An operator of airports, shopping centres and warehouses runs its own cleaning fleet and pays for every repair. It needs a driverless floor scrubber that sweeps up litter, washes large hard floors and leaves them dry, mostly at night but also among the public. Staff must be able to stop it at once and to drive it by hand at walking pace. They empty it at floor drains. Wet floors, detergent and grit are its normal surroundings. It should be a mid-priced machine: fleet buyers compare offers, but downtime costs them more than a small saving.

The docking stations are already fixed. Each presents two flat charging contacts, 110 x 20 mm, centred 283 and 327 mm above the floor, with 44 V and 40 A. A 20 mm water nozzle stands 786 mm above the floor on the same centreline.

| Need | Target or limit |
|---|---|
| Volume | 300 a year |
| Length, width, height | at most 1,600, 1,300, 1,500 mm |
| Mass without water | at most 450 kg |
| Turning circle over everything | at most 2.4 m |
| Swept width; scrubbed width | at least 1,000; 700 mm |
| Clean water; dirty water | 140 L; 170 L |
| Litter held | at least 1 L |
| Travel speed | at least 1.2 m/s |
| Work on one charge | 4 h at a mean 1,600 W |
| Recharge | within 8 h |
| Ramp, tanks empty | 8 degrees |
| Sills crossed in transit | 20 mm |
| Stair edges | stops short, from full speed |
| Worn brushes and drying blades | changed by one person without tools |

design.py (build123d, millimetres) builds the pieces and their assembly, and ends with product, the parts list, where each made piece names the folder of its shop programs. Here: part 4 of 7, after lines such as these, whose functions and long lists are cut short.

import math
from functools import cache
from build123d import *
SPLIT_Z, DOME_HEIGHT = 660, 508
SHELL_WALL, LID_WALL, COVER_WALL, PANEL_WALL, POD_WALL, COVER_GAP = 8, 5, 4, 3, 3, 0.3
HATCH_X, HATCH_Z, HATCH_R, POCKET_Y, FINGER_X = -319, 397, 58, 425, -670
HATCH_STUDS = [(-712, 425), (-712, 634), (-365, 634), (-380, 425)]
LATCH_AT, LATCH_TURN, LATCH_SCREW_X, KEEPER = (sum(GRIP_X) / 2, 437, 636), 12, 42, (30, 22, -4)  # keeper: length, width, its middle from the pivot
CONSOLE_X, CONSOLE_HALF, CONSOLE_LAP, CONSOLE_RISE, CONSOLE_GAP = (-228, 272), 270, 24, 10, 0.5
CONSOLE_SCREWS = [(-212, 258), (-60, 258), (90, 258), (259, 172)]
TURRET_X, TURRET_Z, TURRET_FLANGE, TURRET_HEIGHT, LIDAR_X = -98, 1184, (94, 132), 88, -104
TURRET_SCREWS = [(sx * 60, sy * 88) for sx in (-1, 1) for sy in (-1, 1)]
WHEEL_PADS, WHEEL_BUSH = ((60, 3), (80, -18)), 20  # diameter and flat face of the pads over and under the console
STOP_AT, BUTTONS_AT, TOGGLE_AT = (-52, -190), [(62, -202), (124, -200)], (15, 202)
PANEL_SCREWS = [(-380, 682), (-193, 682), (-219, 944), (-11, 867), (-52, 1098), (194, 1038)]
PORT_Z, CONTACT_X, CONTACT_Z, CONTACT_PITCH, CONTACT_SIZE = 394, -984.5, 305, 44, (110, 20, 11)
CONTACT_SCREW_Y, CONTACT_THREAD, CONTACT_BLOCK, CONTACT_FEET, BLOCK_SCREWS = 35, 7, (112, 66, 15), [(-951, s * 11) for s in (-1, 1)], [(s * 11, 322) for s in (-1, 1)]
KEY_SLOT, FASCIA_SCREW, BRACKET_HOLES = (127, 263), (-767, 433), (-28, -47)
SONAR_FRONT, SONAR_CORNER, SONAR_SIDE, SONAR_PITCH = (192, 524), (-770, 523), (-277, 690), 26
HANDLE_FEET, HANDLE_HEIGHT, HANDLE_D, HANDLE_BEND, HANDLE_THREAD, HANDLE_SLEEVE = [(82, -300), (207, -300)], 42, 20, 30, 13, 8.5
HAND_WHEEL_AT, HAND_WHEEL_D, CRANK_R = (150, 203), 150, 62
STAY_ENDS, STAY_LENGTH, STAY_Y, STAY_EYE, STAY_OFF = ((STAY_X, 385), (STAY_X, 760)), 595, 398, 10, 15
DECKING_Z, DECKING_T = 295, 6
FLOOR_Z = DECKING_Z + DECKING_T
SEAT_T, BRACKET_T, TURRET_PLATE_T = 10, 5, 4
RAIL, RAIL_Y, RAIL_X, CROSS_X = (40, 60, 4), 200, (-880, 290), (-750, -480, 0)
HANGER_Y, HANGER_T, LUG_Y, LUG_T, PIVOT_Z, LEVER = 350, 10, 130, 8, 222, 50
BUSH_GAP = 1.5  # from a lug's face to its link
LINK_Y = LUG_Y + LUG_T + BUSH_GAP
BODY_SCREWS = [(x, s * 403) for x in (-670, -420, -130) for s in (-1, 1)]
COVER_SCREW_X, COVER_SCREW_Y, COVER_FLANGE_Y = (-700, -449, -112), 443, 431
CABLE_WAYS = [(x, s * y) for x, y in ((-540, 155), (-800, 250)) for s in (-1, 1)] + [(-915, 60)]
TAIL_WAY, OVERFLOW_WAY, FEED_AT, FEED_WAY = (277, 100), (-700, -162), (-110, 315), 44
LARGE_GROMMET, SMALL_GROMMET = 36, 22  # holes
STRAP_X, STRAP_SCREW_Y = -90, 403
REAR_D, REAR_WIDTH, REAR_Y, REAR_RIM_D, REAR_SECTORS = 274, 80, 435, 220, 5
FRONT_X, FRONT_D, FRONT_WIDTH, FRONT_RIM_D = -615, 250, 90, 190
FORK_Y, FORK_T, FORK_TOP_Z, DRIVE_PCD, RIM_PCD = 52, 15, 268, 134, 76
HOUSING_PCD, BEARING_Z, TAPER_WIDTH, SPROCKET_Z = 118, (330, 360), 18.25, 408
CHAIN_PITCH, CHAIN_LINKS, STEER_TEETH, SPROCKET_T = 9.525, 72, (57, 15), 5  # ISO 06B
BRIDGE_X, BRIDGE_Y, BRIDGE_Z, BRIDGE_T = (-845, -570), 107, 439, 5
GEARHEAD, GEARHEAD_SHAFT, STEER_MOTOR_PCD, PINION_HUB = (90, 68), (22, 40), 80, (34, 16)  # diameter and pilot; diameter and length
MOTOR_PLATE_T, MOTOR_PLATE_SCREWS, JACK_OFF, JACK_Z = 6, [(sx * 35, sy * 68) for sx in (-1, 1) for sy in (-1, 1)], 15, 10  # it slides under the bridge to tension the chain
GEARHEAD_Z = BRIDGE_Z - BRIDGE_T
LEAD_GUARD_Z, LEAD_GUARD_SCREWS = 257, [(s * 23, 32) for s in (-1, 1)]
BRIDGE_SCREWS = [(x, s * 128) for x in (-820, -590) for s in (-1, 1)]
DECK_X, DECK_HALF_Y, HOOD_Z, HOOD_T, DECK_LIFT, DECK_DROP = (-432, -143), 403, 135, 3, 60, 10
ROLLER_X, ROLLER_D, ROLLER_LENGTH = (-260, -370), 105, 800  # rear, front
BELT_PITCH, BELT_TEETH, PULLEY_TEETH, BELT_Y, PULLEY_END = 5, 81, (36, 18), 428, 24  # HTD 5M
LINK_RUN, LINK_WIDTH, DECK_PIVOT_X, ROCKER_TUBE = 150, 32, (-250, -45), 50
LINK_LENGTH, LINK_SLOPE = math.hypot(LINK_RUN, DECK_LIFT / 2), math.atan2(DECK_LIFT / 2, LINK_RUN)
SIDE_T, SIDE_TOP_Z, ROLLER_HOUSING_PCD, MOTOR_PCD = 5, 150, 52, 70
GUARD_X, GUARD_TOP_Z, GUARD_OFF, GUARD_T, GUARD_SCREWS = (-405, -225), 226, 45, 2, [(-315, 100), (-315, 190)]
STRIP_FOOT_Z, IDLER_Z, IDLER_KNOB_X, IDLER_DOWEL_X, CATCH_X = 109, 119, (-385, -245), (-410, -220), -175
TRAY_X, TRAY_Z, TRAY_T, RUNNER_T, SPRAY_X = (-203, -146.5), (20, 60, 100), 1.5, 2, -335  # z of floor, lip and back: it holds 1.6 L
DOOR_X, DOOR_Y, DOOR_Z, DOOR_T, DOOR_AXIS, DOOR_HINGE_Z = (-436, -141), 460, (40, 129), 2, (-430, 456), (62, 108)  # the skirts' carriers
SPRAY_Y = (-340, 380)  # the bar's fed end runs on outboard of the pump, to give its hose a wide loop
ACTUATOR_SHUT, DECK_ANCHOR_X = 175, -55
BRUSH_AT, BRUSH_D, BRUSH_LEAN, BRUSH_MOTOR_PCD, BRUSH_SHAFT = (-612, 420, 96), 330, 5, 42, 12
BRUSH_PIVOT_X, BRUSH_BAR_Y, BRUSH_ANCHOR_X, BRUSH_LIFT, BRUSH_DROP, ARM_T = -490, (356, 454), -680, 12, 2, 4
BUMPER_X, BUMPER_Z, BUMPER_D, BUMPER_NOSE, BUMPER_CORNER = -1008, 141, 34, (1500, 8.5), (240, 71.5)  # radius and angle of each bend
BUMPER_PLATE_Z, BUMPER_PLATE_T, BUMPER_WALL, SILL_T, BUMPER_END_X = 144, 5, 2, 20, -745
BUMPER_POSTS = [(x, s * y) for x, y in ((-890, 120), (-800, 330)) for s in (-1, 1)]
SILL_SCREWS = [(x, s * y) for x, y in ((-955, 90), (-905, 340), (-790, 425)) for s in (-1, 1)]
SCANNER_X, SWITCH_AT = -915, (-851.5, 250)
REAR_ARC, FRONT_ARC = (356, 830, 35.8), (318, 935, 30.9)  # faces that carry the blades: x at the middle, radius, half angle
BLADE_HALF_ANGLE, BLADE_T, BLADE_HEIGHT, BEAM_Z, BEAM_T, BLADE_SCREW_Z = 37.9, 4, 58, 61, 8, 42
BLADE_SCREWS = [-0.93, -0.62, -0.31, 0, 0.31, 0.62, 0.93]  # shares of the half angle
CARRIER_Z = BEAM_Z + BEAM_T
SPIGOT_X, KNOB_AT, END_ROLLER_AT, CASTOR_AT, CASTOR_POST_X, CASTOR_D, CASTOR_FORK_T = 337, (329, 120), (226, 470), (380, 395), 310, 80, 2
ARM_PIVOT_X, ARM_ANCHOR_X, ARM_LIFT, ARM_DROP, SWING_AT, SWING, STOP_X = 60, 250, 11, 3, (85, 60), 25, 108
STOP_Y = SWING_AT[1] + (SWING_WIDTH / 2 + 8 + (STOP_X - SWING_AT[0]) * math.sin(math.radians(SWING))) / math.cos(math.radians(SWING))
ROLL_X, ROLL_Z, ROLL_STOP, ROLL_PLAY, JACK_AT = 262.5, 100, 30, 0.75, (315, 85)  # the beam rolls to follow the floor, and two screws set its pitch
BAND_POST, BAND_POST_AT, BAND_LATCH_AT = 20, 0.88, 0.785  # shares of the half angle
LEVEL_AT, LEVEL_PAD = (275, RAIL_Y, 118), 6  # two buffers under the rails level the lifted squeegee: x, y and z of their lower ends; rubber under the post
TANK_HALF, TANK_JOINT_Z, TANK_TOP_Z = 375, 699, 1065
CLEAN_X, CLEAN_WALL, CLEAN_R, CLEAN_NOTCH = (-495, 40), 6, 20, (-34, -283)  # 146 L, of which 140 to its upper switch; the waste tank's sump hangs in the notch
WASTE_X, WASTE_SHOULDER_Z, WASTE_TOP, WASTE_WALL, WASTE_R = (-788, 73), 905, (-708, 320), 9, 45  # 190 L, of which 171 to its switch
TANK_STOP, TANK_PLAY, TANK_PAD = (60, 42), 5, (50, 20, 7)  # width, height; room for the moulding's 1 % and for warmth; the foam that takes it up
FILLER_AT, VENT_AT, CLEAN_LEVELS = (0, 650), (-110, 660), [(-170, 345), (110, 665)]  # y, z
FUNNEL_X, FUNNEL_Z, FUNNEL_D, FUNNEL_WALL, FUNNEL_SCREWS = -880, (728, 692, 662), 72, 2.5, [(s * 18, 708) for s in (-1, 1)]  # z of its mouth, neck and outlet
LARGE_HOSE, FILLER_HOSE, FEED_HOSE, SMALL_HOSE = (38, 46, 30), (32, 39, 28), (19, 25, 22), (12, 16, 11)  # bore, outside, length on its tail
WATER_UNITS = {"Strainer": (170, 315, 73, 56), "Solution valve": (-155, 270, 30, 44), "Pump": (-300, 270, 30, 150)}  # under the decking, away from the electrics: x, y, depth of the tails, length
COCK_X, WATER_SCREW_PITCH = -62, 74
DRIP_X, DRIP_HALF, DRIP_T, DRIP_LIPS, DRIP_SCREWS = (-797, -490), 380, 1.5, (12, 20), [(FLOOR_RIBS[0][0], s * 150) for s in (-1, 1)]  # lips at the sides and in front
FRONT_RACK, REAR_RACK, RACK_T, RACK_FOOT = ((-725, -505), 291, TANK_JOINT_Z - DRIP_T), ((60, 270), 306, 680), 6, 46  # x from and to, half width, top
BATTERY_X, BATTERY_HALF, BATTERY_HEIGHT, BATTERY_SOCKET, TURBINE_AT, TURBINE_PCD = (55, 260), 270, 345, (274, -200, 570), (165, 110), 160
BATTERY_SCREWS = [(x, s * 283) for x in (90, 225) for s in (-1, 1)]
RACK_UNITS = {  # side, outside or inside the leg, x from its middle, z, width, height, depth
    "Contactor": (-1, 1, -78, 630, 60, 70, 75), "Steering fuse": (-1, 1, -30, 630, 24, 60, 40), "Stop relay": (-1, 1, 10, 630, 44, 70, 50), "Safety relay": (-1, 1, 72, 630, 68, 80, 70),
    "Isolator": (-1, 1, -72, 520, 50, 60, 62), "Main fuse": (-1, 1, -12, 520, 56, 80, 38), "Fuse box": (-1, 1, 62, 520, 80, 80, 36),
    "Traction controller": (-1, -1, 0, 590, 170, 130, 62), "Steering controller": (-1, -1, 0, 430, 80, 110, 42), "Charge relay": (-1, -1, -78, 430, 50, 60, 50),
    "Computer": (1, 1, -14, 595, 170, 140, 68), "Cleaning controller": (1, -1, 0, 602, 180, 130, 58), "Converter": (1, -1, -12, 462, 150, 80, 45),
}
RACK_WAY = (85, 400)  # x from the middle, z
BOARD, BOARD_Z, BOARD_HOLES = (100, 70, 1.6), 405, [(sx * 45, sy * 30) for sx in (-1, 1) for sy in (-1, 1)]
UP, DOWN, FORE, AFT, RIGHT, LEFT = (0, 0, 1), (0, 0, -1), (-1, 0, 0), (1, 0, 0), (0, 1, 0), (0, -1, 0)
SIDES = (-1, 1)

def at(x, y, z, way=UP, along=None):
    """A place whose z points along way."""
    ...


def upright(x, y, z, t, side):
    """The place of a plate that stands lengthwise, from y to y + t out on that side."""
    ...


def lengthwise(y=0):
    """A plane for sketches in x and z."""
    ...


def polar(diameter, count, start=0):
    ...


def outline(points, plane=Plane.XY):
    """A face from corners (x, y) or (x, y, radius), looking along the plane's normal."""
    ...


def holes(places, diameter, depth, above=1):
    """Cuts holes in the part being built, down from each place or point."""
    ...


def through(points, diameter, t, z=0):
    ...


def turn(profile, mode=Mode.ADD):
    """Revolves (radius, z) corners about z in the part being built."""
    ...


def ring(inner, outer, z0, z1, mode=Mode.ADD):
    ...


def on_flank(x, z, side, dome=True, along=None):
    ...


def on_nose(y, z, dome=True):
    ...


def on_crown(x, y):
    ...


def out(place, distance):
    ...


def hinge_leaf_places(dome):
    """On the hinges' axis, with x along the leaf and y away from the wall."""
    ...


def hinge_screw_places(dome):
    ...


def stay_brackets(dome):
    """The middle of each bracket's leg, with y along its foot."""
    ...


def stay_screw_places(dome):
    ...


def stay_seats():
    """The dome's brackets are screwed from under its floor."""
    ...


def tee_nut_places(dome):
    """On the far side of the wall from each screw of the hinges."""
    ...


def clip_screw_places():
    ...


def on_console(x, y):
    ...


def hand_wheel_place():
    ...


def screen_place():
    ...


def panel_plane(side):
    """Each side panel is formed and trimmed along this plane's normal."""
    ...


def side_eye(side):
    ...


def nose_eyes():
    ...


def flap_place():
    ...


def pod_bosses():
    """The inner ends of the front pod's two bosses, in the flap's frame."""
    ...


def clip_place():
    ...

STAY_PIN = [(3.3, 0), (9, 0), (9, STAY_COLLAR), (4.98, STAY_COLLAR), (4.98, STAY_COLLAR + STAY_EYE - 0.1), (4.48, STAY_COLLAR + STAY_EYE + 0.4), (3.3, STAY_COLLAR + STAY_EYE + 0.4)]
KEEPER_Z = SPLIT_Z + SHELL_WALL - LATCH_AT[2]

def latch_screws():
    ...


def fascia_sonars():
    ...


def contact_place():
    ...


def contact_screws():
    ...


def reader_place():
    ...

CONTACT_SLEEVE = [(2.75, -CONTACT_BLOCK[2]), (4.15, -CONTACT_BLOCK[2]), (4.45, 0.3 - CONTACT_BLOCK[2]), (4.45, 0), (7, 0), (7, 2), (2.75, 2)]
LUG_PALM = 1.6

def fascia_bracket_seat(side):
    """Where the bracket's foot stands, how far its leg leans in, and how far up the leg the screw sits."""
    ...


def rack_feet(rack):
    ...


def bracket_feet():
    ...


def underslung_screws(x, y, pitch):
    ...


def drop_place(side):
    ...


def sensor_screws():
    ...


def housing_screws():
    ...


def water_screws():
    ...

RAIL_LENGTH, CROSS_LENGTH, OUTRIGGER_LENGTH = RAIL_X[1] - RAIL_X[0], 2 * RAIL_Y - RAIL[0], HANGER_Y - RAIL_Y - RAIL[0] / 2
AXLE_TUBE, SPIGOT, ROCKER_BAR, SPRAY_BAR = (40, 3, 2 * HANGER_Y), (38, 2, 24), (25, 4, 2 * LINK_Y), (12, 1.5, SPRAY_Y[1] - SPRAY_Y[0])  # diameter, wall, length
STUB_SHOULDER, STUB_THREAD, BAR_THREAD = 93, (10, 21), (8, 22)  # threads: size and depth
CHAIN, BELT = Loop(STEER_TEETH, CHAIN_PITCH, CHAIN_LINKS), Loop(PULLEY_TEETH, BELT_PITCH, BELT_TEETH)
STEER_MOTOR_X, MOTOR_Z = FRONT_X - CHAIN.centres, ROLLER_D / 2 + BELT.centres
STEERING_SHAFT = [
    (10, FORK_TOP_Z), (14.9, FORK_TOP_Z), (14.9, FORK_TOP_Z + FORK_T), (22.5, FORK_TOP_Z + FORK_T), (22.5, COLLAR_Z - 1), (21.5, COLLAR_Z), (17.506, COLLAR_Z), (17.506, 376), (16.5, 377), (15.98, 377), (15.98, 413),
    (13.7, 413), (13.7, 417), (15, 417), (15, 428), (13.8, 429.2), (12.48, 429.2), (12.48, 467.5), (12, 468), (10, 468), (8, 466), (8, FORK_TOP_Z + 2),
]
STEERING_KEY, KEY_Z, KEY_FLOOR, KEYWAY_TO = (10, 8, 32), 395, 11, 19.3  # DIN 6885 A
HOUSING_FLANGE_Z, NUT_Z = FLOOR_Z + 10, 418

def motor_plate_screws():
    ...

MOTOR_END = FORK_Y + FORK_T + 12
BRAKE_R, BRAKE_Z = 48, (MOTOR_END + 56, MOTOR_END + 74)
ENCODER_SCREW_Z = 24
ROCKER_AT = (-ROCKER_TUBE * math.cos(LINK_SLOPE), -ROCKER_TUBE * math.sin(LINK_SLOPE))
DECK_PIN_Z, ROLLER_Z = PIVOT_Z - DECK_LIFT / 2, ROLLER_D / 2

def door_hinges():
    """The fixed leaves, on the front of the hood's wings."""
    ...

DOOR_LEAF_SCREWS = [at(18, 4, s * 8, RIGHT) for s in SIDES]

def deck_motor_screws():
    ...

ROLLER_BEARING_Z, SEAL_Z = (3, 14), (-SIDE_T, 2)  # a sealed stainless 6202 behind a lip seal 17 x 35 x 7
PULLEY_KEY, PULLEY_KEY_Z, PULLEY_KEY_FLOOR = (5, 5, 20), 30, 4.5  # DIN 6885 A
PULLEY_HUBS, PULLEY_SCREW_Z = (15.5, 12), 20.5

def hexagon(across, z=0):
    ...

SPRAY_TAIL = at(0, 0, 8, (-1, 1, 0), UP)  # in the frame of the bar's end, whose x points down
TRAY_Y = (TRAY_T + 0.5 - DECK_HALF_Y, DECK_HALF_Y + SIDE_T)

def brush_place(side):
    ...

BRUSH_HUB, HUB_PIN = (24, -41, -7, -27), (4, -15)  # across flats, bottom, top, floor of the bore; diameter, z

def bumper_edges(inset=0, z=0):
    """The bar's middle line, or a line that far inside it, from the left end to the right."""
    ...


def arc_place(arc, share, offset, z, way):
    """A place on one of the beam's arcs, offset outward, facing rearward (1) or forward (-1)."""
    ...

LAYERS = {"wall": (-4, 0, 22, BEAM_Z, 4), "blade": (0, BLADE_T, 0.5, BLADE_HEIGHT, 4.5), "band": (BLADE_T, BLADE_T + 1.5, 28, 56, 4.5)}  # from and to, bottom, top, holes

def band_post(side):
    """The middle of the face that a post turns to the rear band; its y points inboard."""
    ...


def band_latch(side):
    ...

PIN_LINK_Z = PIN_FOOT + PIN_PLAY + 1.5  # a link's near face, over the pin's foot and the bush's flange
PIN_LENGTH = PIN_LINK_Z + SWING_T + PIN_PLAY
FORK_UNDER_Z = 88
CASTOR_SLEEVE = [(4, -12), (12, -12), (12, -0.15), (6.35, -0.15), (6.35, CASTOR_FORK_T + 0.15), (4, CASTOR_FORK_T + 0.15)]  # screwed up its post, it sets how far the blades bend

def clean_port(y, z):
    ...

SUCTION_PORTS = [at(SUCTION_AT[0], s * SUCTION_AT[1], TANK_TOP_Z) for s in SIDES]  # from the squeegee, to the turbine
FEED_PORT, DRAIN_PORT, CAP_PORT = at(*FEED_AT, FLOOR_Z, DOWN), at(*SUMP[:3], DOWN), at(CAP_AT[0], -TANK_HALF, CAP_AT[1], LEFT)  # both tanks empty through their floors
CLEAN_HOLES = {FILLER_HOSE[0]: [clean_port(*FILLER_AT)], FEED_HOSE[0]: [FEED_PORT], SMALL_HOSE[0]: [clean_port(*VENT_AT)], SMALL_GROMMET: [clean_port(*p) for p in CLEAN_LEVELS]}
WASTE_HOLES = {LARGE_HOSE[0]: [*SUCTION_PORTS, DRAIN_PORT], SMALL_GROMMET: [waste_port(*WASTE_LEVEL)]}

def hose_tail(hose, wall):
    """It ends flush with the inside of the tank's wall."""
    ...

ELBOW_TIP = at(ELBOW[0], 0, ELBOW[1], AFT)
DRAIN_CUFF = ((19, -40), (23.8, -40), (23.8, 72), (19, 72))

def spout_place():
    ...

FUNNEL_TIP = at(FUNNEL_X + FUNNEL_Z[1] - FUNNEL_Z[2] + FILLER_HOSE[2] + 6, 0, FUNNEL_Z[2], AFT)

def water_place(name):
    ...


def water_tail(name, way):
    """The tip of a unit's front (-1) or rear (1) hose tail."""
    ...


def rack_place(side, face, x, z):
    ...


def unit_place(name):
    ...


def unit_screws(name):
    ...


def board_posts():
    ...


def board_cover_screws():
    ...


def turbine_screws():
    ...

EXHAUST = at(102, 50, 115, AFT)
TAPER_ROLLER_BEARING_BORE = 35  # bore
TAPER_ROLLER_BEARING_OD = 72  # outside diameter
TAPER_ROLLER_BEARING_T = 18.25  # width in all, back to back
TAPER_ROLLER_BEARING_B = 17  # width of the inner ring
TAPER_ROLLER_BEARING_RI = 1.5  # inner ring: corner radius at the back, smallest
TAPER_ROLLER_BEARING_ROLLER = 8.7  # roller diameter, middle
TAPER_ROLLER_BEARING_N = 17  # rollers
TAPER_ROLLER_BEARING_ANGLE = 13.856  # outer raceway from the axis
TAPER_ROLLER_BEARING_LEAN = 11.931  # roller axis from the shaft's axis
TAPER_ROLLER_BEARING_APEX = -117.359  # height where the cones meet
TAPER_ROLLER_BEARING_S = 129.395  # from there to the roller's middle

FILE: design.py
def make_taper_roller_bearing_inner_ring():
    half = math.radians(TAPER_ROLLER_BEARING_ANGLE - TAPER_ROLLER_BEARING_LEAN)  # the roller's own taper
    slope = math.tan(math.radians(TAPER_ROLLER_BEARING_LEAN) - half)
    long = 0.68 * TAPER_ROLLER_BEARING_B
    low, high = TAPER_ROLLER_BEARING_T - 0.87 * TAPER_ROLLER_BEARING_B, TAPER_ROLLER_BEARING_T - 0.19 * TAPER_ROLLER_BEARING_B  # the raceway lies between two ribs
    r_low, r_high = (low - TAPER_ROLLER_BEARING_APEX) * slope + 0.05, (high - TAPER_ROLLER_BEARING_APEX) * slope + 0.05
    cage = (TAPER_ROLLER_BEARING_BORE + TAPER_ROLLER_BEARING_OD) / 4 + 0.2 * TAPER_ROLLER_BEARING_ROLLER
    flare = 0.41 * TAPER_ROLLER_BEARING_B * math.tan(math.radians(TAPER_ROLLER_BEARING_LEAN))
    with BuildPart() as ring:
        with Locations((0, 0, (low + high) / 2)):
            Cone(cage - flare, cage + flare, 0.82 * TAPER_ROLLER_BEARING_B)
            Cone(cage - flare - 0.12 * TAPER_ROLLER_BEARING_ROLLER, cage + flare - 0.12 * TAPER_ROLLER_BEARING_ROLLER, 0.82 * TAPER_ROLLER_BEARING_B, mode=Mode.SUBTRACT)
        with Locations(*[Rot(0, 0, 360 * k / TAPER_ROLLER_BEARING_N) * Pos(0, 0, TAPER_ROLLER_BEARING_APEX) * Rot(0, TAPER_ROLLER_BEARING_LEAN, 0) * Pos(0, 0, TAPER_ROLLER_BEARING_S) for k in range(TAPER_ROLLER_BEARING_N)]):
            Cone((TAPER_ROLLER_BEARING_S - long / 2) * math.tan(half), (TAPER_ROLLER_BEARING_S + long / 2) * math.tan(half), long)
        with BuildSketch(Plane.XZ):
            Polygon((TAPER_ROLLER_BEARING_BORE / 2, TAPER_ROLLER_BEARING_T - TAPER_ROLLER_BEARING_B), (r_low + 0.12 * TAPER_ROLLER_BEARING_ROLLER, TAPER_ROLLER_BEARING_T - TAPER_ROLLER_BEARING_B), (r_low + 0.12 * TAPER_ROLLER_BEARING_ROLLER, low), (r_low, low), (r_high, high),
                    (r_high + 0.35 * TAPER_ROLLER_BEARING_ROLLER, high), (r_high + 0.35 * TAPER_ROLLER_BEARING_ROLLER, TAPER_ROLLER_BEARING_T), (TAPER_ROLLER_BEARING_BORE / 2, TAPER_ROLLER_BEARING_T), align=None)
        revolve(axis=Axis.Z)
        fillet(ring.edges().filter_by(GeomType.CIRCLE).group_by(Axis.Z)[-1].sort_by(SortBy.RADIUS)[0], TAPER_ROLLER_BEARING_RI)
    return ring.part


WASHER_T = 1.6
CAP_HEADS = {3: (5.5, 2.5), 4: (7, 3), 5: (8.5, 4), 6: (10, 5), 8: (13, 6), 10: (16, 8)}  # ISO 4762: head, key
HEX_HEADS = {6: (10, 4), 8: (13, 5.3), 10: (16, 6.4)}  # ISO 4017: across flats, height
BUTTON_HEADS = {4: (7.6, 2.2, 2.5), 5: (9.5, 2.75, 3), 6: (10.5, 3.3, 4)}  # ISO 7380: head, height, key


@cache
def make_cap_screw(d, length):
    head, key = CAP_HEADS[d]
    with BuildPart() as screw:
        turn([(0, -length), (0.4 * d, -length), (d / 2, 0.1 * d - length), (d / 2, 0), (head / 2, 0), (head / 2, d), (0, d)])
        extrude(hexagon(key, d / 2), d, mode=Mode.SUBTRACT)
    return screw.part


@cache
def make_button_screw(d, length):
    head, height, key = BUTTON_HEADS[d]
    with BuildPart() as screw:
        turn([(0, -length), (0.4 * d, -length), (d / 2, 0.1 * d - length), (d / 2, 0), (head / 2, 0), (head / 2, 0.2 * height), (0.4 * head, 0.65 * height), (0.22 * head, height), (0, height)])
        extrude(hexagon(key, 0.4 * height), height, mode=Mode.SUBTRACT)
    return screw.part


@cache
def make_tapping_screw(d, length):
    head, height = 1.9 * d, 0.83 * d
    with BuildPart() as screw:
        turn([(0, -length), (0.1 * d, -length), (d / 2, 0.8 * d - length), (d / 2, 0), (head / 2, 0), (head / 2, 0.55 * height), (0.33 * head, height), (0, height)])
        with Locations((0, 0, height)):
            Box(d, 0.2 * d, height, mode=Mode.SUBTRACT)
            Box(0.2 * d, d, height, mode=Mode.SUBTRACT)
    return screw.part


@cache
def make_set_screw(d, length):
    with BuildPart() as screw:
        turn([(0, -length), (0.38 * d, -length), (d / 2, 0.12 * d - length), (d / 2, 0), (0, 0)])
        extrude(hexagon(d / 2), -0.45 * d, mode=Mode.SUBTRACT)
    return screw.part


@cache
def make_shoulder_screw(shoulder):
    with BuildPart() as screw:  # ISO 7379, 10 mm shoulder, M8
        turn([(0, -shoulder - 13), (3.3, -shoulder - 13), (4, -shoulder - 12.3), (4, -shoulder), (4.98, -shoulder), (4.98, 0), (8, 0), (8, 7), (0, 7)])
        extrude(hexagon(5, 3), 5, mode=Mode.SUBTRACT)
    return screw.part


@cache
def make_hex_bolt(d, length):
    with BuildPart() as bolt:
        extrude(hexagon(HEX_HEADS[d][0]), HEX_HEADS[d][1])
        turn([(0, -length), (d / 2 - 0.6, -length), (d / 2, 0.6 - length), (d / 2, 0), (0, 0)])
    return bolt.part


@cache
def make_nut(d, across, height, collar=0):
    with BuildPart() as nut:
        extrude(hexagon(across), height)
        if collar:
            turn([(0, height), (0.47 * across, height), (0.4 * across, height + collar), (0, height + collar)])
        through([(0, 0)], d, height + collar)
    return nut.part


@cache
def make_wing_nut():
    with BuildPart() as nut:  # DIN 315 M8
        turn([(0, 0), (8, 0), (6.4, 10.4), (0, 10.4)])
        extrude([outline([(s * 5, 3.7), (s * 7.4, 3.7), (s * 16, 10.4), (s * 20, 18.4), (s * 13.6, 20.8), (s * 5, 10.4)], lengthwise(1.6)) for s in SIDES], 3.2)
        through([(0, 0)], 8, 20)
    return nut.part


@cache
def make_star_knob(diameter, d, length):
    with BuildPart() as knob:
        with BuildSketch(Plane.XY.offset(0.35 * diameter)):
            Circle(diameter / 2)
            with PolarLocations(0.58 * diameter, 6):
                Circle(0.17 * diameter, mode=Mode.SUBTRACT)
        extrude(amount=0.3 * diameter)
        turn([(0, -length), (d / 2, -length), (d / 2, 0), (0.22 * diameter, 0), (0.22 * diameter, 0.35 * diameter), (0, 0.35 * diameter)])
    return knob.part


@cache
def make_standoff(d, across, length, stud):
    with BuildPart() as post:
        extrude(hexagon(across), length)
        add(Pos(0, 0, -stud) * Solid.make_cylinder(d / 2, stud))
        holes([(0, 0, length)], d, 2.2 * d)
    return post.part


@cache
def make_ring(inner, outer, width):
    with BuildPart() as piece:
        ring(inner, outer, 0, width)
    return piece.part


# ======== Where the copies stand; left comes before right
HERE = Location()


def actuator_pins():
    """Each actuator's anchor, its lever's pin, and the side that its motor lies on: deck, squeegee, left and right brush."""
    z, brush_y = PIVOT_Z + LEVER, BRUSH_BAR_Y[0] - BUSH_GAP - ARM_T / 2
    brushes = [(Vector(BRUSH_ANCHOR_X, s * brush_y, z), Vector(BRUSH_PIVOT_X, s * brush_y, z), -s) for s in SIDES]
    return [(Vector(DECK_ANCHOR_X, 0, z), Vector(DECK_PIVOT_X[0], 0, z), 1), (Vector(ARM_ANCHOR_X, 0, z), Vector(ARM_PIVOT_X, 0, z), 1)] + brushes

def places():
    rail_z, plate_y = DECKING_Z - RAIL[1] / 2, DECK_HALF_Y + SIDE_T
    wheels = [at(0, s * REAR_Y, REAR_D / 2, (0, s, 0)) for s in SIDES]
    steer, axle = Pos(FRONT_X, 0), at(FRONT_X, 0, FRONT_D / 2, RIGHT)
    tapers = [steer * at(0, 0, BEARING_Z[0], DOWN), out(steer, BEARING_Z[1])]
    chain = at(FRONT_X, 0, SPROCKET_Z, UP, FORE)
    pinion = chain * Pos(CHAIN.centres, 0) * Rot(0, 0, CHAIN.phases[1] - 4 * 360 / STEER_TEETH[1])
    jack = at(STEER_MOTOR_X + GEARHEAD[0] / 2, 0, BRIDGE_Z + JACK_Z, AFT)
    actuators = actuator_pins()
    cases = [at(*a, b - a, Vector(0, side, 0).cross(b - a)) for a, b, side in actuators]
    rods = [out(case, (b - a).length - ACTUATOR_SHUT) for case, (a, b, _) in zip(cases, actuators)]
    eyes = [at(*p, (0, side, 0)) for a, b, side in actuators for p in (a, b)]
    rocker = Vector(DECK_PIVOT_X[0] + ROCKER_AT[0], 0, PIVOT_Z + ROCKER_AT[1])
    links = [at(x, s * LINK_Y, PIVOT_Z, (0, s, 0), (-LINK_RUN, 0, -DECK_LIFT / 2)) for x in DECK_PIVOT_X for s in SIDES]
    swing_pins = [Pos(SWING_AT[0] + x, s * SWING_AT[1], CARRIER_Z + LUG_T) for s in SIDES for x in (0, LINK_LENGTH)] + [at(ROLL_X, 0, ROLL_Z, FORE, LEFT)]
    jacks = [Pos(JACK_AT[0], s * JACK_AT[1], CARRIER_Z) for s in SIDES]
    pivots = [link * Pos(x, 0) for link in links for x in (0, LINK_LENGTH)] + [at(ARM_PIVOT_X, s * LINK_Y, PIVOT_Z, (0, s, 0)) for s in SIDES]
    pivots += [at(BRUSH_PIVOT_X, s * (y + way * BUSH_GAP), PIVOT_Z, (0, s * way, 0)) for s in SIDES for y, way in zip(BRUSH_BAR_Y, SIDES)]
    seats = [at(x, y, ROLLER_Z, (0, math.copysign(1, y), 0), UP) for y in (-plate_y, plate_y + SIDE_T) for x in ROLLER_X]  # driven ends, then idle ends
    belts = [at(x, -BELT_Y, ROLLER_Z, LEFT, UP) for x in ROLLER_X]
    pulleys = [[b * Pos(k * BELT.centres, 0) * Rot(0, 0, BELT.phases[k]) for b in belts] for k in (0, 1)]
    stubs = [out(p, plate_y - BELT_Y) for p in pulleys[0]]
    guard_posts, catch_posts = [at(x, -plate_y, z, LEFT) for x, z in GUARD_SCREWS], [at(CATCH_X, s * plate_y, IDLER_Z, (0, s, 0)) for s in SIDES]
    guard_y = -plate_y - GUARD_OFF - GUARD_T
    spray = at(SPRAY_X, SPRAY_Y[0], HOOD_Z + SPRAY_BAR[0] / 2, RIGHT, DOWN)
    spray_end, turbine = out(spray, SPRAY_BAR[2]), Pos(*TURBINE_AT, REAR_RACK[2])
    tank_stops = [at(x, s * 100, FLOOR_Z, way, (0, way[0], 0)) for x, way in ((CLEAN_X[0] - TANK_PLAY, FORE), (CLEAN_X[1] + TANK_PLAY, AFT)) for s in SIDES]
    tank_stops += [at(sum(CLEAN_X) / 2, s * (TANK_HALF + TANK_PLAY), FLOOR_Z, (0, s, 0), (-s, 0, 0)) for s in SIDES]
    tip = lambda port, hose: out(port, hose_tail(hose, 0)[-1][1])
    large_tips = [port * ELBOW_TIP for port in SUCTION_PORTS] + [tip(DRAIN_PORT, LARGE_HOSE), out(turbine, 215), turbine * EXHAUST]
    small_tips = [tip(clean_port(*VENT_AT), SMALL_HOSE), water_tail("Strainer", 1), *[water_tail(name, way) for name in ("Solution valve", "Pump") for way in (1, -1)], out(spray_end * SPRAY_TAIL, 26)]
    sleeves = [contact_place() * at(x, y, -CONTACT_BLOCK[2], DOWN) for x, y in contact_screws()]
    lugs = [at(*out(p, CONTACT_SLEEVE[-1][1]).position, AFT, way) for p, way in ((sleeves[0], UP), (sleeves[3], RIGHT))]
    contact_seats = [out(p, CONTACT_SLEEVE[-1][1] + t) for p, t in zip(sleeves, (LUG_PALM, 1, 1, LUG_PALM))]
    power = out(on_nose(*KEY_SLOT, False), 0.1)
    stay_ends = [[Vector(x, s * STAY_Y, z) for x, z in STAY_ENDS] for s in SIDES]
    stay_pins = [at(x, s * (STAY_Y + STAY_OFF), z, (0, -s, 0)) for x, z in STAY_ENDS for s in SIDES]
    brushes, bar = [brush_place(s) for s in SIDES], bumper_edges(0, BUMPER_Z)
    castor_posts = [Pos(CASTOR_POST_X, s * CASTOR_AT[1]) for s in SIDES]
    castors = [at(CASTOR_AT[0], s * CASTOR_AT[1], CASTOR_D / 2, (0, s, 0)) for s in SIDES]
    turret, lidar, hand = Pos(TURRET_X, 0, TURRET_Z), Pos(LIDAR_X, 0, TURRET_Z + COVER_GAP + TURRET_HEIGHT), hand_wheel_place()
    stop, toggle, buttons = out(on_console(*STOP_AT), 0.1), out(on_console(*TOGGLE_AT), 0.1), [out(on_console(*p), 0.1) for p in BUTTONS_AT]
    level_ports, lidar_seat = CLEAN_HOLES[SMALL_GROMMET] + WASTE_HOLES[SMALL_GROMMET], lidar * at(0, 0, -POD_WALL, DOWN)
    body_seats = [Pos(x, y, FLOOR_Z + SHELL_WALL) for x, y in BODY_SCREWS]
    cover_seats = [at(x, s * COVER_SCREW_Y, DECKING_Z - COVER_GAP - COVER_WALL, DOWN) for s in SIDES for x in COVER_SCREW_X]
    handle_seats = [on_crown(*foot) * at(0, 0, 0.05 - HANDLE_SLEEVE, DOWN) for foot in HANDLE_FEET]
    return {
        # Frame
        "Decking": [Pos(0, 0, DECKING_Z)],
        "Rail": [at(RAIL_X[0], s * RAIL_Y, rail_z, AFT) for s in SIDES],
        "Cross member": [at(x, -CROSS_LENGTH / 2, rail_z, RIGHT) for x in CROSS_X],
        "Outrigger": [at(0, s * (RAIL_Y + RAIL[0] / 2), rail_z, (0, s, 0)) for s in SIDES],
        "Steering seat": [Pos(FRONT_X, 0, DECKING_Z - SEAT_T)],
        "Axle hanger": [upright(0, HANGER_Y, REAR_D / 2, HANGER_T, s) for s in SIDES],
        "Axle tube": [at(0, -HANGER_Y, REAR_D / 2, RIGHT)],
        "Stub axle": [out(w, -32 - STUB_SHOULDER) for w in wheels],
        "Lug": [upright(x, LUG_Y, PIVOT_Z, LUG_T, s) for x in (*DECK_PIVOT_X, ARM_PIVOT_X) for s in SIDES],
        "Anchor": [at(a.X, a.Y + way * LUG_T / 2, a.Z, (0, -way, 0), (way, 0, 0)) for a, b, _ in actuators for way in [math.copysign(1, a.X - b.X)]],
        "Brush hanger": [upright(BRUSH_PIVOT_X, 396, PIVOT_Z, LUG_T, s) for s in SIDES],
        "Pivot bar": [at(BRUSH_PIVOT_X, s * BRUSH_BAR_Y[0], PIVOT_Z, (0, s, 0)) for s in SIDES],
        "Level post": [at(LEVEL_AT[0], s * LEVEL_AT[1], DECKING_Z - RAIL[1], DOWN) for s in SIDES],
        "Level buffer": [at(LEVEL_AT[0], s * LEVEL_AT[1], LEVEL_AT[2] + LEVEL_PAD, DOWN) for s in SIDES],
        "Tank stop": tank_stops,
        "Tank pad": tank_stops,
        "Deck grommet": [Pos(x, y, FLOOR_Z) for x, y in CABLE_WAYS],
        "Small grommet": [Pos(*TAIL_WAY, FLOOR_Z), Pos(*OVERFLOW_WAY, FLOOR_Z), *CLEAN_HOLES[SMALL_GROMMET]],
        # Rear wheels
        "Wheel core": wheels,
        "Rear tyre": wheels,
        "Wheel bearing inner": [out(w, z) for w in wheels for z in (-32, 11)],
        "Wheel bearing outer": [out(w, z) for w in wheels for z in (-32, 11)],
        "Bearing spacer": [out(w, -17) for w in wheels],
        "Axle washer": [out(w, 26) for w in wheels],
        "Axle bolt": [out(w, 28.5) for w in wheels],
        "Hub cap": [out(w, 37) for w in wheels],
        # Steering
        "Steering housing": [steer],
        "Housing screw": [Pos(x, y, HOUSING_FLANGE_Z) for x, y in housing_screws()],
        "Taper cone": tapers,
        "Taper cup": tapers,
        "Shaft seal": [out(steer, 294)],
        "Steering shaft": [steer],
        "Fork crown": [out(steer, FORK_TOP_Z)],
        "Fork leg": [upright(FRONT_X, FORK_Y, FRONT_D / 2, FORK_T, 1)],
        "Lead bush": [out(steer, FORK_TOP_Z), steer * at(0, 0, STEERING_SHAFT[-3][1], DOWN)],
        "Lead guard": [steer],
        "Lead guard screw": [steer * at(x, y, FORK_TOP_Z - 4, DOWN) for x, y in LEAD_GUARD_SCREWS],
        "Steering key": [steer * at(KEY_FLOOR, 0, KEY_Z, AFT, UP)],
        "Sprocket hub": [steer],
        "Steering sprocket": [chain * Rot(0, 0, CHAIN.phases[0])],
        "Slotted nut": [out(steer, NUT_Z)],
        "Steering bridge": [HERE],
        "Bridge screw": [Pos(x, y, FLOOR_Z + BRIDGE_T) for x, y in BRIDGE_SCREWS],
        "Steering motor": [Pos(STEER_MOTOR_X, 0, GEARHEAD_Z)],
        "Steering motor shaft": [out(pinion, GEARHEAD_Z - SPROCKET_Z)],
        "Steering motor screw": [at(STEER_MOTOR_X + x, y, GEARHEAD_Z - MOTOR_PLATE_T, DOWN) for x, y in polar(STEER_MOTOR_PCD, 4, 45)],
        "Motor plate": [Pos(STEER_MOTOR_X, 0, GEARHEAD_Z - MOTOR_PLATE_T)],
        "Take-up washer": [Pos(x, y, BRIDGE_Z) for x, y in motor_plate_screws()],
        "Take-up screw": [Pos(x, y, BRIDGE_Z + WASHER_T) for x, y in motor_plate_screws()],
        "Jack lug": [out(jack, JACK_OFF)],
        "Jack nut": [out(jack, JACK_OFF + LUG_T)],
        "Jack bolt": [out(jack, 35)],
        "Motor sprocket": [pinion],
        "Sprocket screw": [pinion * at(PINION_HUB[0] / 2, 0, -PINION_HUB[1] / 2, AFT)],
        "Steering chain": [chain],
        "Steering encoder": [out(steer, BRIDGE_Z)],
        "Encoder ring": [out(steer, BRIDGE_Z)],
        "Encoder set screw": [out(steer, BRIDGE_Z) * at(17.48, 0, ENCODER_SCREW_Z, AFT)],
        "Encoder screw": [Pos(x, y, BRIDGE_Z + 3) for x, y in underslung_screws(FRONT_X, 0, 76)],
        # Traction
        "Reducer case": [axle],
        "Reducer output": [axle],
        "Reducer sun": [axle],
        "Wheel stator": [axle],
        "Wheel rotor": [axle],
        "Parking brake": [axle],
        "Brake lever": [Pos(FRONT_X, sum(BRAKE_Z) / 2, FRONT_D / 2)],
        "Wheel encoder": [axle],
        "Drive screw": [axle * Pos(x, y, MOTOR_END) for x, y in polar(DRIVE_PCD, 6, 30)],
        "Front rim": [axle],
        "Front tyre": [axle],
        "Rim screw": [axle * at(x, y, -42, DOWN) for x, y in polar(RIM_PCD, 6)],
        # Linkages
        "Link": links,
        "Rocker bar": [at(rocker.X, -LINK_Y, rocker.Z, RIGHT)],
        "Rocker lever": [at(rocker.X, LUG_T / 2, rocker.Z, LEFT, actuators[0][1] - rocker)],
        "Bush": pivots,
        "Pivot screw": [out(p, 10 - BUSH_GAP) for p in pivots],
        "Deck actuator": cases[:1],
        "Deck actuator rod": rods[:1],
        "Lift actuator": cases[1:],
        "Lift actuator rod": rods[1:],
        "Eye bolt": [out(e, 10) for e in eyes],
        "Eye nut": [e * at(0, 0, -10, DOWN) for e in eyes],
        # Scrub deck
        "Hood": [HERE],
        "Side plate": [upright(0, DECK_HALF_Y, 0, SIDE_T, -1)],
        "Side strip": [upright(0, DECK_HALF_Y, 0, SIDE_T, 1)],
        "Tray runner": [HERE],
        "Deck lug": [upright(x - LINK_RUN, LUG_Y, DECK_PIN_Z, LUG_T, s) for x in DECK_PIVOT_X for s in SIDES],
        "Weld nut": [at(x, DECK_HALF_Y, IDLER_Z, LEFT) for x in IDLER_KNOB_X],
        "Spray bar": [spray],
        "Spray plug": [spray * Rot(180, 0, 0)],
        "Spray elbow": [spray_end],
        "Idler plate": [upright(0, plate_y, 0, SIDE_T, 1)],
        "Idler dowel": [at(x, DECK_HALF_Y, IDLER_Z, RIGHT) for x in IDLER_DOWEL_X],
        "Idler knob": [at(x, plate_y + SIDE_T, IDLER_Z, RIGHT) for x in IDLER_KNOB_X],
        "Roller housing": seats,
        "Roller housing screw": [p * Pos(x, y, 5) for p in seats for x, y in polar(ROLLER_HOUSING_PCD, 3)],
        "Roller bearing inner": [out(p, ROLLER_BEARING_Z[0]) for p in seats],
        "Roller bearing outer": [out(p, ROLLER_BEARING_Z[0]) for p in seats],
        "Roller seal": seats,
        "Idler cap": seats[2:],
        "Drive stub": stubs,
        "Idler stub": [p * at(0, 0, -BELT_Y - plate_y - SIDE_T, DOWN) for p in pulleys[0]],
        "Pulley key": [p * at(0, PULLEY_KEY_FLOOR, PULLEY_KEY_Z, RIGHT, UP) for p in stubs],
        "Roller": [out(p, -BELT_Y) for p in pulleys[0]],
        "Roller motor": [at(x, -DECK_HALF_Y, MOTOR_Z, RIGHT) for x in ROLLER_X],
        "Roller motor shaft": [p * at(0, 0, DECK_HALF_Y - BELT_Y, DOWN, FORE) for p in pulleys[1]],
        "Roller motor screw": [at(x, -plate_y, z, LEFT) for x, z in deck_motor_screws()],
        "Roller pulley": pulleys[0],
        "Motor pulley": pulleys[1],
        "Pulley screw": [p * at(bore / 2 + 6, 0, PULLEY_SCREW_Z, AFT) for group, bore in zip(pulleys, (15, 12)) for p in group],
        "Belt": belts,
        "Guard post": guard_posts + catch_posts,
        "Belt guard": [at(GUARD_X[0], guard_y, 0, RIGHT, FORE)],
        "Guard end": [at(x, guard_y, 0, AFT) for x in (GUARD_X[0] - GUARD_T, GUARD_X[1])],
        "Skirt": [upright(0, DOOR_Y + DOOR_T, 0, BLADE_T, s) for s in SIDES],
        "Guard screw": [out(p, GUARD_OFF + GUARD_T) for p in guard_posts],
        "Door": [upright(0, DOOR_Y, 0, DOOR_T, s) for s in SIDES],
        "Door hinge": door_hinges(),
        "Door hinge leaf": [at(DOOR_AXIS[0], s * DOOR_AXIS[1], z, (0, 0, s), AFT) for s in SIDES for z in DOOR_HINGE_Z],
        "Door screw": [leaf * screw for leaf in door_hinges() for screw in DOOR_LEAF_SCREWS],
        "Door magnet": [out(p, GUARD_OFF) for p in catch_posts],
        "Litter tray": [HERE],
        "Tray end": [at(0, y, 0, LEFT) for y in (TRAY_Y[0], TRAY_Y[1] + TRAY_T)],
        "Tray handle": [at(sum(TRAY_X) / 2, DOOR_Y - 3 - GUARD_T / 2, TRAY_Z[1], LEFT, UP)],
        # Side brushes
        "Left brush arm": brushes[:1],
        "Right brush arm": brushes[1:],
        "Brush motor": [out(b, ARM_T) for b in brushes],
        "Brush motor shaft": [out(b, ARM_T) for b in brushes],
        "Brush motor screw": [b * at(x, y, 0, DOWN) for b in brushes for x, y in polar(BRUSH_MOTOR_PCD, 4, 45)],
        "Brush hub": brushes,
        "Hub pin": [b * at(-BRUSH_HUB[0] / 2, 0, HUB_PIN[1], AFT) for b in brushes],
        "Side brush": brushes,
        "Brush knob": [b * at(0, 0, -50, DOWN) for b in brushes],
        # Bumper
        "Bumper bar": [Pos(0, 0, BUMPER_Z)],
        "Bumper plate": [Pos(0, 0, BUMPER_PLATE_Z)],
        "Bumper plug": [at(*(bar[0] @ 0), -(bar[0] % 0)), at(*(bar[-1] @ 1), bar[-1] % 1)],
        "Sill": [Pos(0, 0, BUMPER_PLATE_Z + 5)],
        "Sill screw": [at(x, y, BUMPER_PLATE_Z, DOWN) for x, y in SILL_SCREWS],
        "Bumper post": [Pos(x, y, BUMPER_PLATE_Z + 45) for x, y in BUMPER_POSTS],
        "Post screw": [Pos(x, y, FLOOR_Z) for x, y in BUMPER_POSTS],
        "Rubber mount": [Pos(x, y, BUMPER_PLATE_Z + 5) for x, y in BUMPER_POSTS],
        "Mount screw": [at(x, y, BUMPER_PLATE_Z, DOWN) for x, y in BUMPER_POSTS],
        "Scanner": [Pos(SCANNER_X, 0, DECKING_Z)],
        "Drop sensor": [drop_place(s) for s in SIDES],
        "Bumper switch": [Pos(SWITCH_AT[0], s * SWITCH_AT[1], DECKING_Z) for s in SIDES],
        "Sensor screw": [Pos(x, y, FLOOR_Z) for x, y in sensor_screws()],
        # Squeegee
        "Arm base": [Pos(0, 0, CARRIER_Z)],
        "Arm cheek": [upright(0, LINK_Y, 0, LUG_T, s) for s in SIDES],
        "Arm lever": [at(0, LUG_T / 2, 0, LEFT)],
        "Swing stop": [Pos(STOP_X, s * STOP_Y, CARRIER_Z + LUG_T) for s in SIDES],
        "Swing link": [out(p, PIN_LINK_Z) for p in swing_pins[:4:2]],
        "Swing bush": [out(p, PIN_LINK_Z) for p in swing_pins],
        "Swing pin": swing_pins,
        "Swing washer": [out(p, PIN_LENGTH) for p in swing_pins],
        "Swing bolt": [out(p, PIN_LENGTH + 2.5) for p in swing_pins],
        "Yoke": [Pos(0, 0, CARRIER_Z)],
        "Roll block": [out(swing_pins[4], PIN_LINK_Z)],
        "Roll lug": [out(swing_pins[4], -LUG_T)],
        "Roll stop": [at(ROLL_X + LUG_T, 0, ROLL_Z + ROLL_STOP, AFT)],
        "Carrier": [Pos(0, 0, CARRIER_Z)],
        "Pitch screw": [out(p, 20) for p in jacks],
        "Pitch nut": [out(p, LUG_T) for p in jacks],
        "Beam top": [Pos(0, 0, BEAM_Z)],
        "Rear wall": [HERE],
        "Front wall": [HERE],
        "Rear blade": [HERE],
        "Front blade": [HERE],
        "Rear band": [HERE],
        "Front band": [HERE],
        "Blade screw": [arc_place(FRONT_ARC, share, -LAYERS["band"][1] - 0.06, BLADE_SCREW_Z, -1) for share in BLADE_SCREWS],
        "Blade pin": [arc_place(REAR_ARC, share, -4.3, BLADE_SCREW_Z, 1) for share in BLADE_SCREWS],
        "Band post": [band_post(s) * at(s * (LAYERS["band"][2] - BLADE_SCREW_Z), 0, BAND_POST / 2, (s, 0, 0)) for s in SIDES],
        "Band latch": [band_latch(s) for s in SIDES],
        "Spigot": [Pos(SPIGOT_X, 0, CARRIER_Z)],
        "Hose cuff": [Pos(SPIGOT_X, 0, CARRIER_Z + 2)],
        "Squeegee knob": [Pos(KNOB_AT[0], s * KNOB_AT[1], CARRIER_Z + LUG_T) for s in SIDES],
        "End roller": [Pos(END_ROLLER_AT[0], s * END_ROLLER_AT[1], CARRIER_Z) for s in SIDES],
        "Roller pin": [Pos(END_ROLLER_AT[0], s * END_ROLLER_AT[1], CARRIER_Z + 30) for s in SIDES],
        "Castor sleeve": [out(p, FORK_UNDER_Z) for p in castor_posts],
        "Castor fork": [out(p, FORK_UNDER_Z) for p in castor_posts],
        "Castor bolt": [p * at(0, 0, BEAM_Z, DOWN) for p in castor_posts],
        "Castor washer": [out(p, FORK_UNDER_Z + CASTOR_SLEEVE[-1][1]) for p in castor_posts],
        "Wing nut": [out(p, FORK_UNDER_Z + CASTOR_SLEEVE[-1][1] + 2) for p in castor_posts],
        "Castor wheel": castors,
        "Castor axle": [out(c, 17) for c in castors],
        "Castor nut": [c * at(0, 0, -17, DOWN) for c in castors],
        # Tanks, vacuum and electrics
        "Clean tank": [HERE],
        "Waste tank": [HERE],
        "Hose elbow": SUCTION_PORTS,
        "Drain tail": [DRAIN_PORT],
        "Filler tail": [clean_port(*FILLER_AT)],
        "Feed tail": [FEED_PORT],
        "Small tail": CLEAN_HOLES[SMALL_HOSE[0]],
        "Large hose end": large_tips,
        "Filler hose end": [tip(clean_port(*FILLER_AT), FILLER_HOSE), FUNNEL_TIP],
        "Feed hose end": [tip(FEED_PORT, FEED_HOSE), water_tail("Strainer", -1)],
        "Small hose end": small_tips,
        "Cap ring": [CAP_PORT],
        "Tank cap": [CAP_PORT],
        "Tank grommet": WASTE_HOLES[SMALL_GROMMET],
        "Level switch": [out(p, 2) for p in level_ports],
        "Litter basket": [out(SUCTION_PORTS[0], -WASTE_WALL - 2.1)],
        "Float valve": [out(SUCTION_PORTS[1], -WASTE_WALL - 2.1)],
        "Lid seal": [HERE],
        "Tank strap": [HERE],
        "Strap screw": [Pos(STRAP_X, s * STRAP_SCREW_Y, SPLIT_Z + 2) for s in SIDES],
        "Front rack": [HERE],
        "Drip tray": [HERE],
        "Drip tray screw": [Pos(x, y, TANK_JOINT_Z) for x, y in DRIP_SCREWS],
        "Funnel": [Pos(FUNNEL_X, 0)],
        "Funnel screw": [at(DRIP_X[0] + DRIP_T, y, z, AFT) for y, z in FUNNEL_SCREWS],
        "Rack grommet": [rack_place(s, 1, *RACK_WAY) for s in SIDES],
        "Rear rack": [HERE],
        "Rack screw": [Pos(x, y, FLOOR_Z + RACK_T) for x, y in rack_feet(FRONT_RACK) + rack_feet(REAR_RACK)],
        "Contactor": [unit_place("Contactor")],
        "Steering fuse": [unit_place("Steering fuse")],
        "Stop relay": [unit_place("Stop relay")],
        "Safety relay": [unit_place("Safety relay")],
        "Isolator": [unit_place("Isolator")],
        "Main fuse": [unit_place("Main fuse")],
        "Fuse box": [unit_place("Fuse box")],
        "Traction controller": [unit_place("Traction controller")],
        "Steering controller": [unit_place("Steering controller")],
        "Charge relay": [unit_place("Charge relay")],
        "Computer": [unit_place("Computer")],
        "Solution valve": [water_place("Solution valve")],
        "Strainer": [water_place("Strainer")],
        "Pump": [water_place("Pump")],
        "Cock lever": [water_place("Strainer") * at(COCK_X, -29.2, WATER_UNITS["Strainer"][2], LEFT)],
        "Water screw": [at(x, y, DECKING_Z - 3, DOWN) for x, y in water_screws()],
        "Cleaning controller": [unit_place("Cleaning controller")],
        "Converter": [unit_place("Converter")],
        "Unit screw": [out(p, 3) for name in RACK_UNITS for p in unit_screws(name)],
        "Board": [out(rack_place(-1, 1, 0, BOARD_Z), 10)],
        "Board post": board_posts(),
        "Board screw": [out(p, 10 + BOARD[2]) for p in board_posts()],
        "Board cover": [rack_place(-1, 1, 0, BOARD_Z)],
        "Board cover screw": [out(p, 3) for p in board_cover_screws()],
        "Battery": [Pos(0, 0, FLOOR_Z)],
        "Battery plug": [at(*BATTERY_SOCKET, DOWN)],
        "Battery screw": [Pos(x, y, FLOOR_Z + 4) for x, y in BATTERY_SCREWS],
        "Turbine": [Pos(*TURBINE_AT, REAR_RACK[2])],
        "Turbine screw": [Pos(x, y, REAR_RACK[2] + 4) for x, y in turbine_screws()],
        # Lower body and its covers
        "Lower body": [HERE],
        "Wide washer": body_seats + cover_seats + [lidar_seat],
        "Body screw": [out(p, WASHER_T) for p in body_seats],
        "Hatch": [HERE],
        "Hatch stud": [at(x, -POCKET_Y, z, LEFT) for x, z in HATCH_STUDS],
        "Hatch seal": [HERE],
        "Left cover": [HERE],
        "Right cover": [HERE],
        "Cover screw": [out(p, WASHER_T) for p in cover_seats],
        "Fascia": [HERE],
        "Fascia seal": [HERE],
        "Fascia bracket": [fascia_bracket_seat(s)[0] for s in SIDES],
        "Bracket screw": bracket_feet() + [Pos(x, y, FLOOR_Z + BRACKET_T) for x, y in CONTACT_FEET],
        "Fascia screw": [out(on_flank(*FASCIA_SCREW, s, False), 0.05) for s in SIDES],
        "Recess": [HERE],
        "Dock camera": [reader_place()],
        "Dock sensor": [at(on_nose(0, PORT_Z, False).position.X + 1, 0, PORT_Z, FORE)],
        "Light strip": [HERE],
        "Front sonar": [out(p, 0.1) for p in fascia_sonars()],
        "Contact": [contact_place() * Pos(0, s * CONTACT_PITCH / 2) for s in SIDES],
        "Contact block": [out(contact_place(), -CONTACT_BLOCK[2])],
        "Contact sleeve": sleeves,
        "Cable lug": lugs,
        "Contact washer": [out(p, CONTACT_SLEEVE[-1][1]) for p in sleeves[1:3]],
        "Spring washer": contact_seats,
        "Contact screw": [out(p, 1.2) for p in contact_seats],
        "Contact bracket": [HERE],
        "Block screw": [at(CONTACT_X + CONTACT_BLOCK[2] + BRACKET_T, y, z, AFT) for y, z in BLOCK_SCREWS],
        "Power switch": [power],
        "Power rocker": [out(power, -2)],
        # Dome
        "Dome": [HERE],
        "Hinge leaf": hinge_leaf_places(False) + hinge_leaf_places(True),
        "Hinge screw": [out(p, 3) for dome in (False, True) for p in hinge_screw_places(dome)],
        "Tee nut": tee_nut_places(False) + tee_nut_places(True),
        "Stay foot": stay_brackets(False),
        "Stay bracket": stay_brackets(True),
        "Stay screw": [out(p, BRACKET_T) for p in stay_screw_places(False)],
        "Stay bracket screw": [out(p, WASHER_T) for p in stay_seats()],
        "Stay rod": [at(*a, b - a, FORE) for a, b in stay_ends],
        "Stay tube": [at(*b, a - b, FORE) for a, b in stay_ends],
        "Stay pin": stay_pins,
        "Stay washer": [out(p, STAY_PIN[-1][1]) for p in stay_pins] + stay_seats(),
        "Stay bolt": [out(p, STAY_PIN[-1][1] + WASHER_T) for p in stay_pins],
        "Latch case": [Pos(*LATCH_AT)],
        "Latch paddle": [Pos(*LATCH_AT)],
        "Latch screw": [out(p, 3) for p in latch_screws()],
        "Keeper": [Pos(*LATCH_AT) * Pos(0, 0, KEEPER_Z)],
        "Lid": [HERE],
        "Left panel": [panel_plane(-1).location],
        "Right panel": [panel_plane(1).location],
        "Panel screw": [out(on_flank(x, z, s), COVER_GAP + PANEL_WALL + 0.05) for s in SIDES for x, z in PANEL_SCREWS],
        "Left pod": [side_eye(-1)],
        "Right pod": [side_eye(1)],
        "Side sonar": [out(on_flank(*SONAR_SIDE, s), COVER_GAP + PANEL_WALL + 0.1) for s in SIDES],
        "Camera": [side_eye(s) for s in SIDES] + nose_eyes(),
        "Front pod": [flap_place()],
        "Fill flap": [flap_place() * at(0, 0, -0.5, UP, RIGHT)],
        "Fill spout": [spout_place()],
        "Pod washer": [flap_place() * boss for boss in pod_bosses()],
        "Pod screw": [flap_place() * out(boss, 1.5) for boss in pod_bosses()],
        "Handle": [HERE],
        "Handle sleeve": [out(p, -HANDLE_SLEEVE) for p in handle_seats],
        "Handle washer": handle_seats,
        "Handle screw": [out(p, WASHER_T) for p in handle_seats],
        "Hose clip": [HERE],
        "Clip screw": [out(p, 3.15) for p in clip_screw_places()],
        "Drain cuff": [clip_place()],
        "Drain plug": [out(clip_place(), DRAIN_CUFF[-1][1])],
        # Console
        "Console": [HERE],
        "Console screw": [out(on_crown(x, s * y), CONSOLE_GAP + COVER_WALL + COVER_GAP) for x, y in CONSOLE_SCREWS for s in SIDES],
        "Turret": [out(turret, COVER_GAP)],
        "Turret plate": [out(turret, -COVER_WALL - TURRET_PLATE_T - 0.05)],
        "Turret screw": [turret * Pos(x, y, COVER_GAP + POD_WALL) for x, y in TURRET_SCREWS],
        "Lidar": [lidar],
        "Lidar cap": [lidar],
        "Lidar screw": [out(lidar_seat, WASHER_T)],
        "Screen": [out(screen_place(), 0.1)],
        "Stop body": [stop],
        "Stop head": [stop],
        "Stop nut": [stop * at(0, 0, -COVER_WALL - 0.4, DOWN)],
        "Push button": buttons,
        "Button nut": [p * at(0, 0, -COVER_WALL - 0.3, DOWN) for p in buttons],
        "Toggle": [toggle],
        "Toggle nut": [toggle * at(0, 0, -COVER_WALL - 0.25, DOWN)],
        "Wheel sender": [hand],
        "Sender shaft": [hand],
        "Upper pad": [hand],
        "Lower pad": [hand],
        "Sender nut": [out(hand, WHEEL_PADS[0][1])],
        "Hand wheel": [out(hand, 10)],
        "Hand wheel screw": [hand * at(-18, 0, 16, FORE)],
        "Crank handle": [hand * Pos(CRANK_R, 0, 44)],
    }


# ======== What the product's description is written with
DARK, WHITE = "#3b3d3f plastic", "#ececec plastic"
RED, BLACK, GREY, CLEAR = "red rubber", "black rubber", "grey rubber", "white plastic"
WHEEL_DRIVE = "wheel drive 36 V 900 W: brushless motor, planetary reducer 26:1, spring brake 24 V with a latching hand release, encoder"
STEERING_MOTOR = "brushless planetary gear motor 36 V 200 W, 50:1, 60 rpm, 24 N m, 40 N m peak, keyed 22 mm shaft for 2000 N radial"
STEERING_ENCODER = "absolute hollow-shaft encoder, bore 25, 14 bit, 5 V"
ROLLER_MOTOR = "brushless motor 36 V 500 W, 1800 rpm, IP65, keyed shaft"
ROLLER_BEARING = "stainless ball bearing S6202-2RS, 15 x 35 x 11"
DOOR_HINGE = "stainless butt hinge 30 x 52"
BRUSH_MOTOR = "planetary gear motor 36 V 80 W, 25:1, 120 rpm, sealed shaft with a cross hole"
DECK_ACTUATOR = "electric linear actuator 24 V, 2200 N, 5 mm/s, stroke 30, self-locking, with potentiometer, IP66"
LIFT_ACTUATOR = "electric linear actuator 24 V, 1500 N, 4 mm/s, stroke 30, self-locking, with potentiometer, IP66"
LIDAR = "3D lidar, 16 lines, 24 V 10 W, Ethernet"
SONAR = "twin-eye ultrasonic sensor, snap-in, 24 V"
STOP_BUTTON = "all-red mushroom stop switch for a 22 mm hole, latching, two break contacts, 24 V 6 A"
SENDER = "steering wheel encoder with friction brake, M20 bush, 12 mm shaft, 5 V"
POWER_SWITCH = "sealed snap-in rocker switch 22 x 34, 48 V 3 A"
STRAINER = "water strainer with a screw bowl behind a three-way cock, 19 and 12 mm tails"
TANK_CAP = "spin-weld inspection ring with a sealed screw cap, opening 96"
GAS_SPRING = "gas spring with 10 mm swivel eyes 10/22, stroke 250, length 595, 150 N"
DOME_LATCH = "sprung paddle slam latch"


def made(folder, material, finish, **more):
    return {"folder": folder, "material": material, "finish": finish, **more}


def bought(name, material, finish, grams, threads=None, **more):
    return {"bought": name, "material": material, "finish": finish, "grams": grams, **({"threads": threads} if threads else {}), **more}


def male(d, z0, z1, pitch, x=0, y=0):
    return {"male": True, "d": d, "pitch": pitch, "from": [x, y, z0], "to": [x, y, z1]}


def female(*sizes):
    return {**male(*sizes), "male": False}


def cross_thread(outer, inner, z, d=5, pitch=0.8):
    return {"male": False, "d": d, "pitch": pitch, "from": [outer, 0, z], "to": [inner, 0, z]}


def face_threads(pcd, d=5, pitch=0.8):
    return [female(d, 0, 12, pitch, *p) for p in polar(pcd, 4, 45)]


def top_threads(pitch):
    return [female(5, -10, 0, 0.8, *p) for p in underslung_screws(0, 0, pitch)]
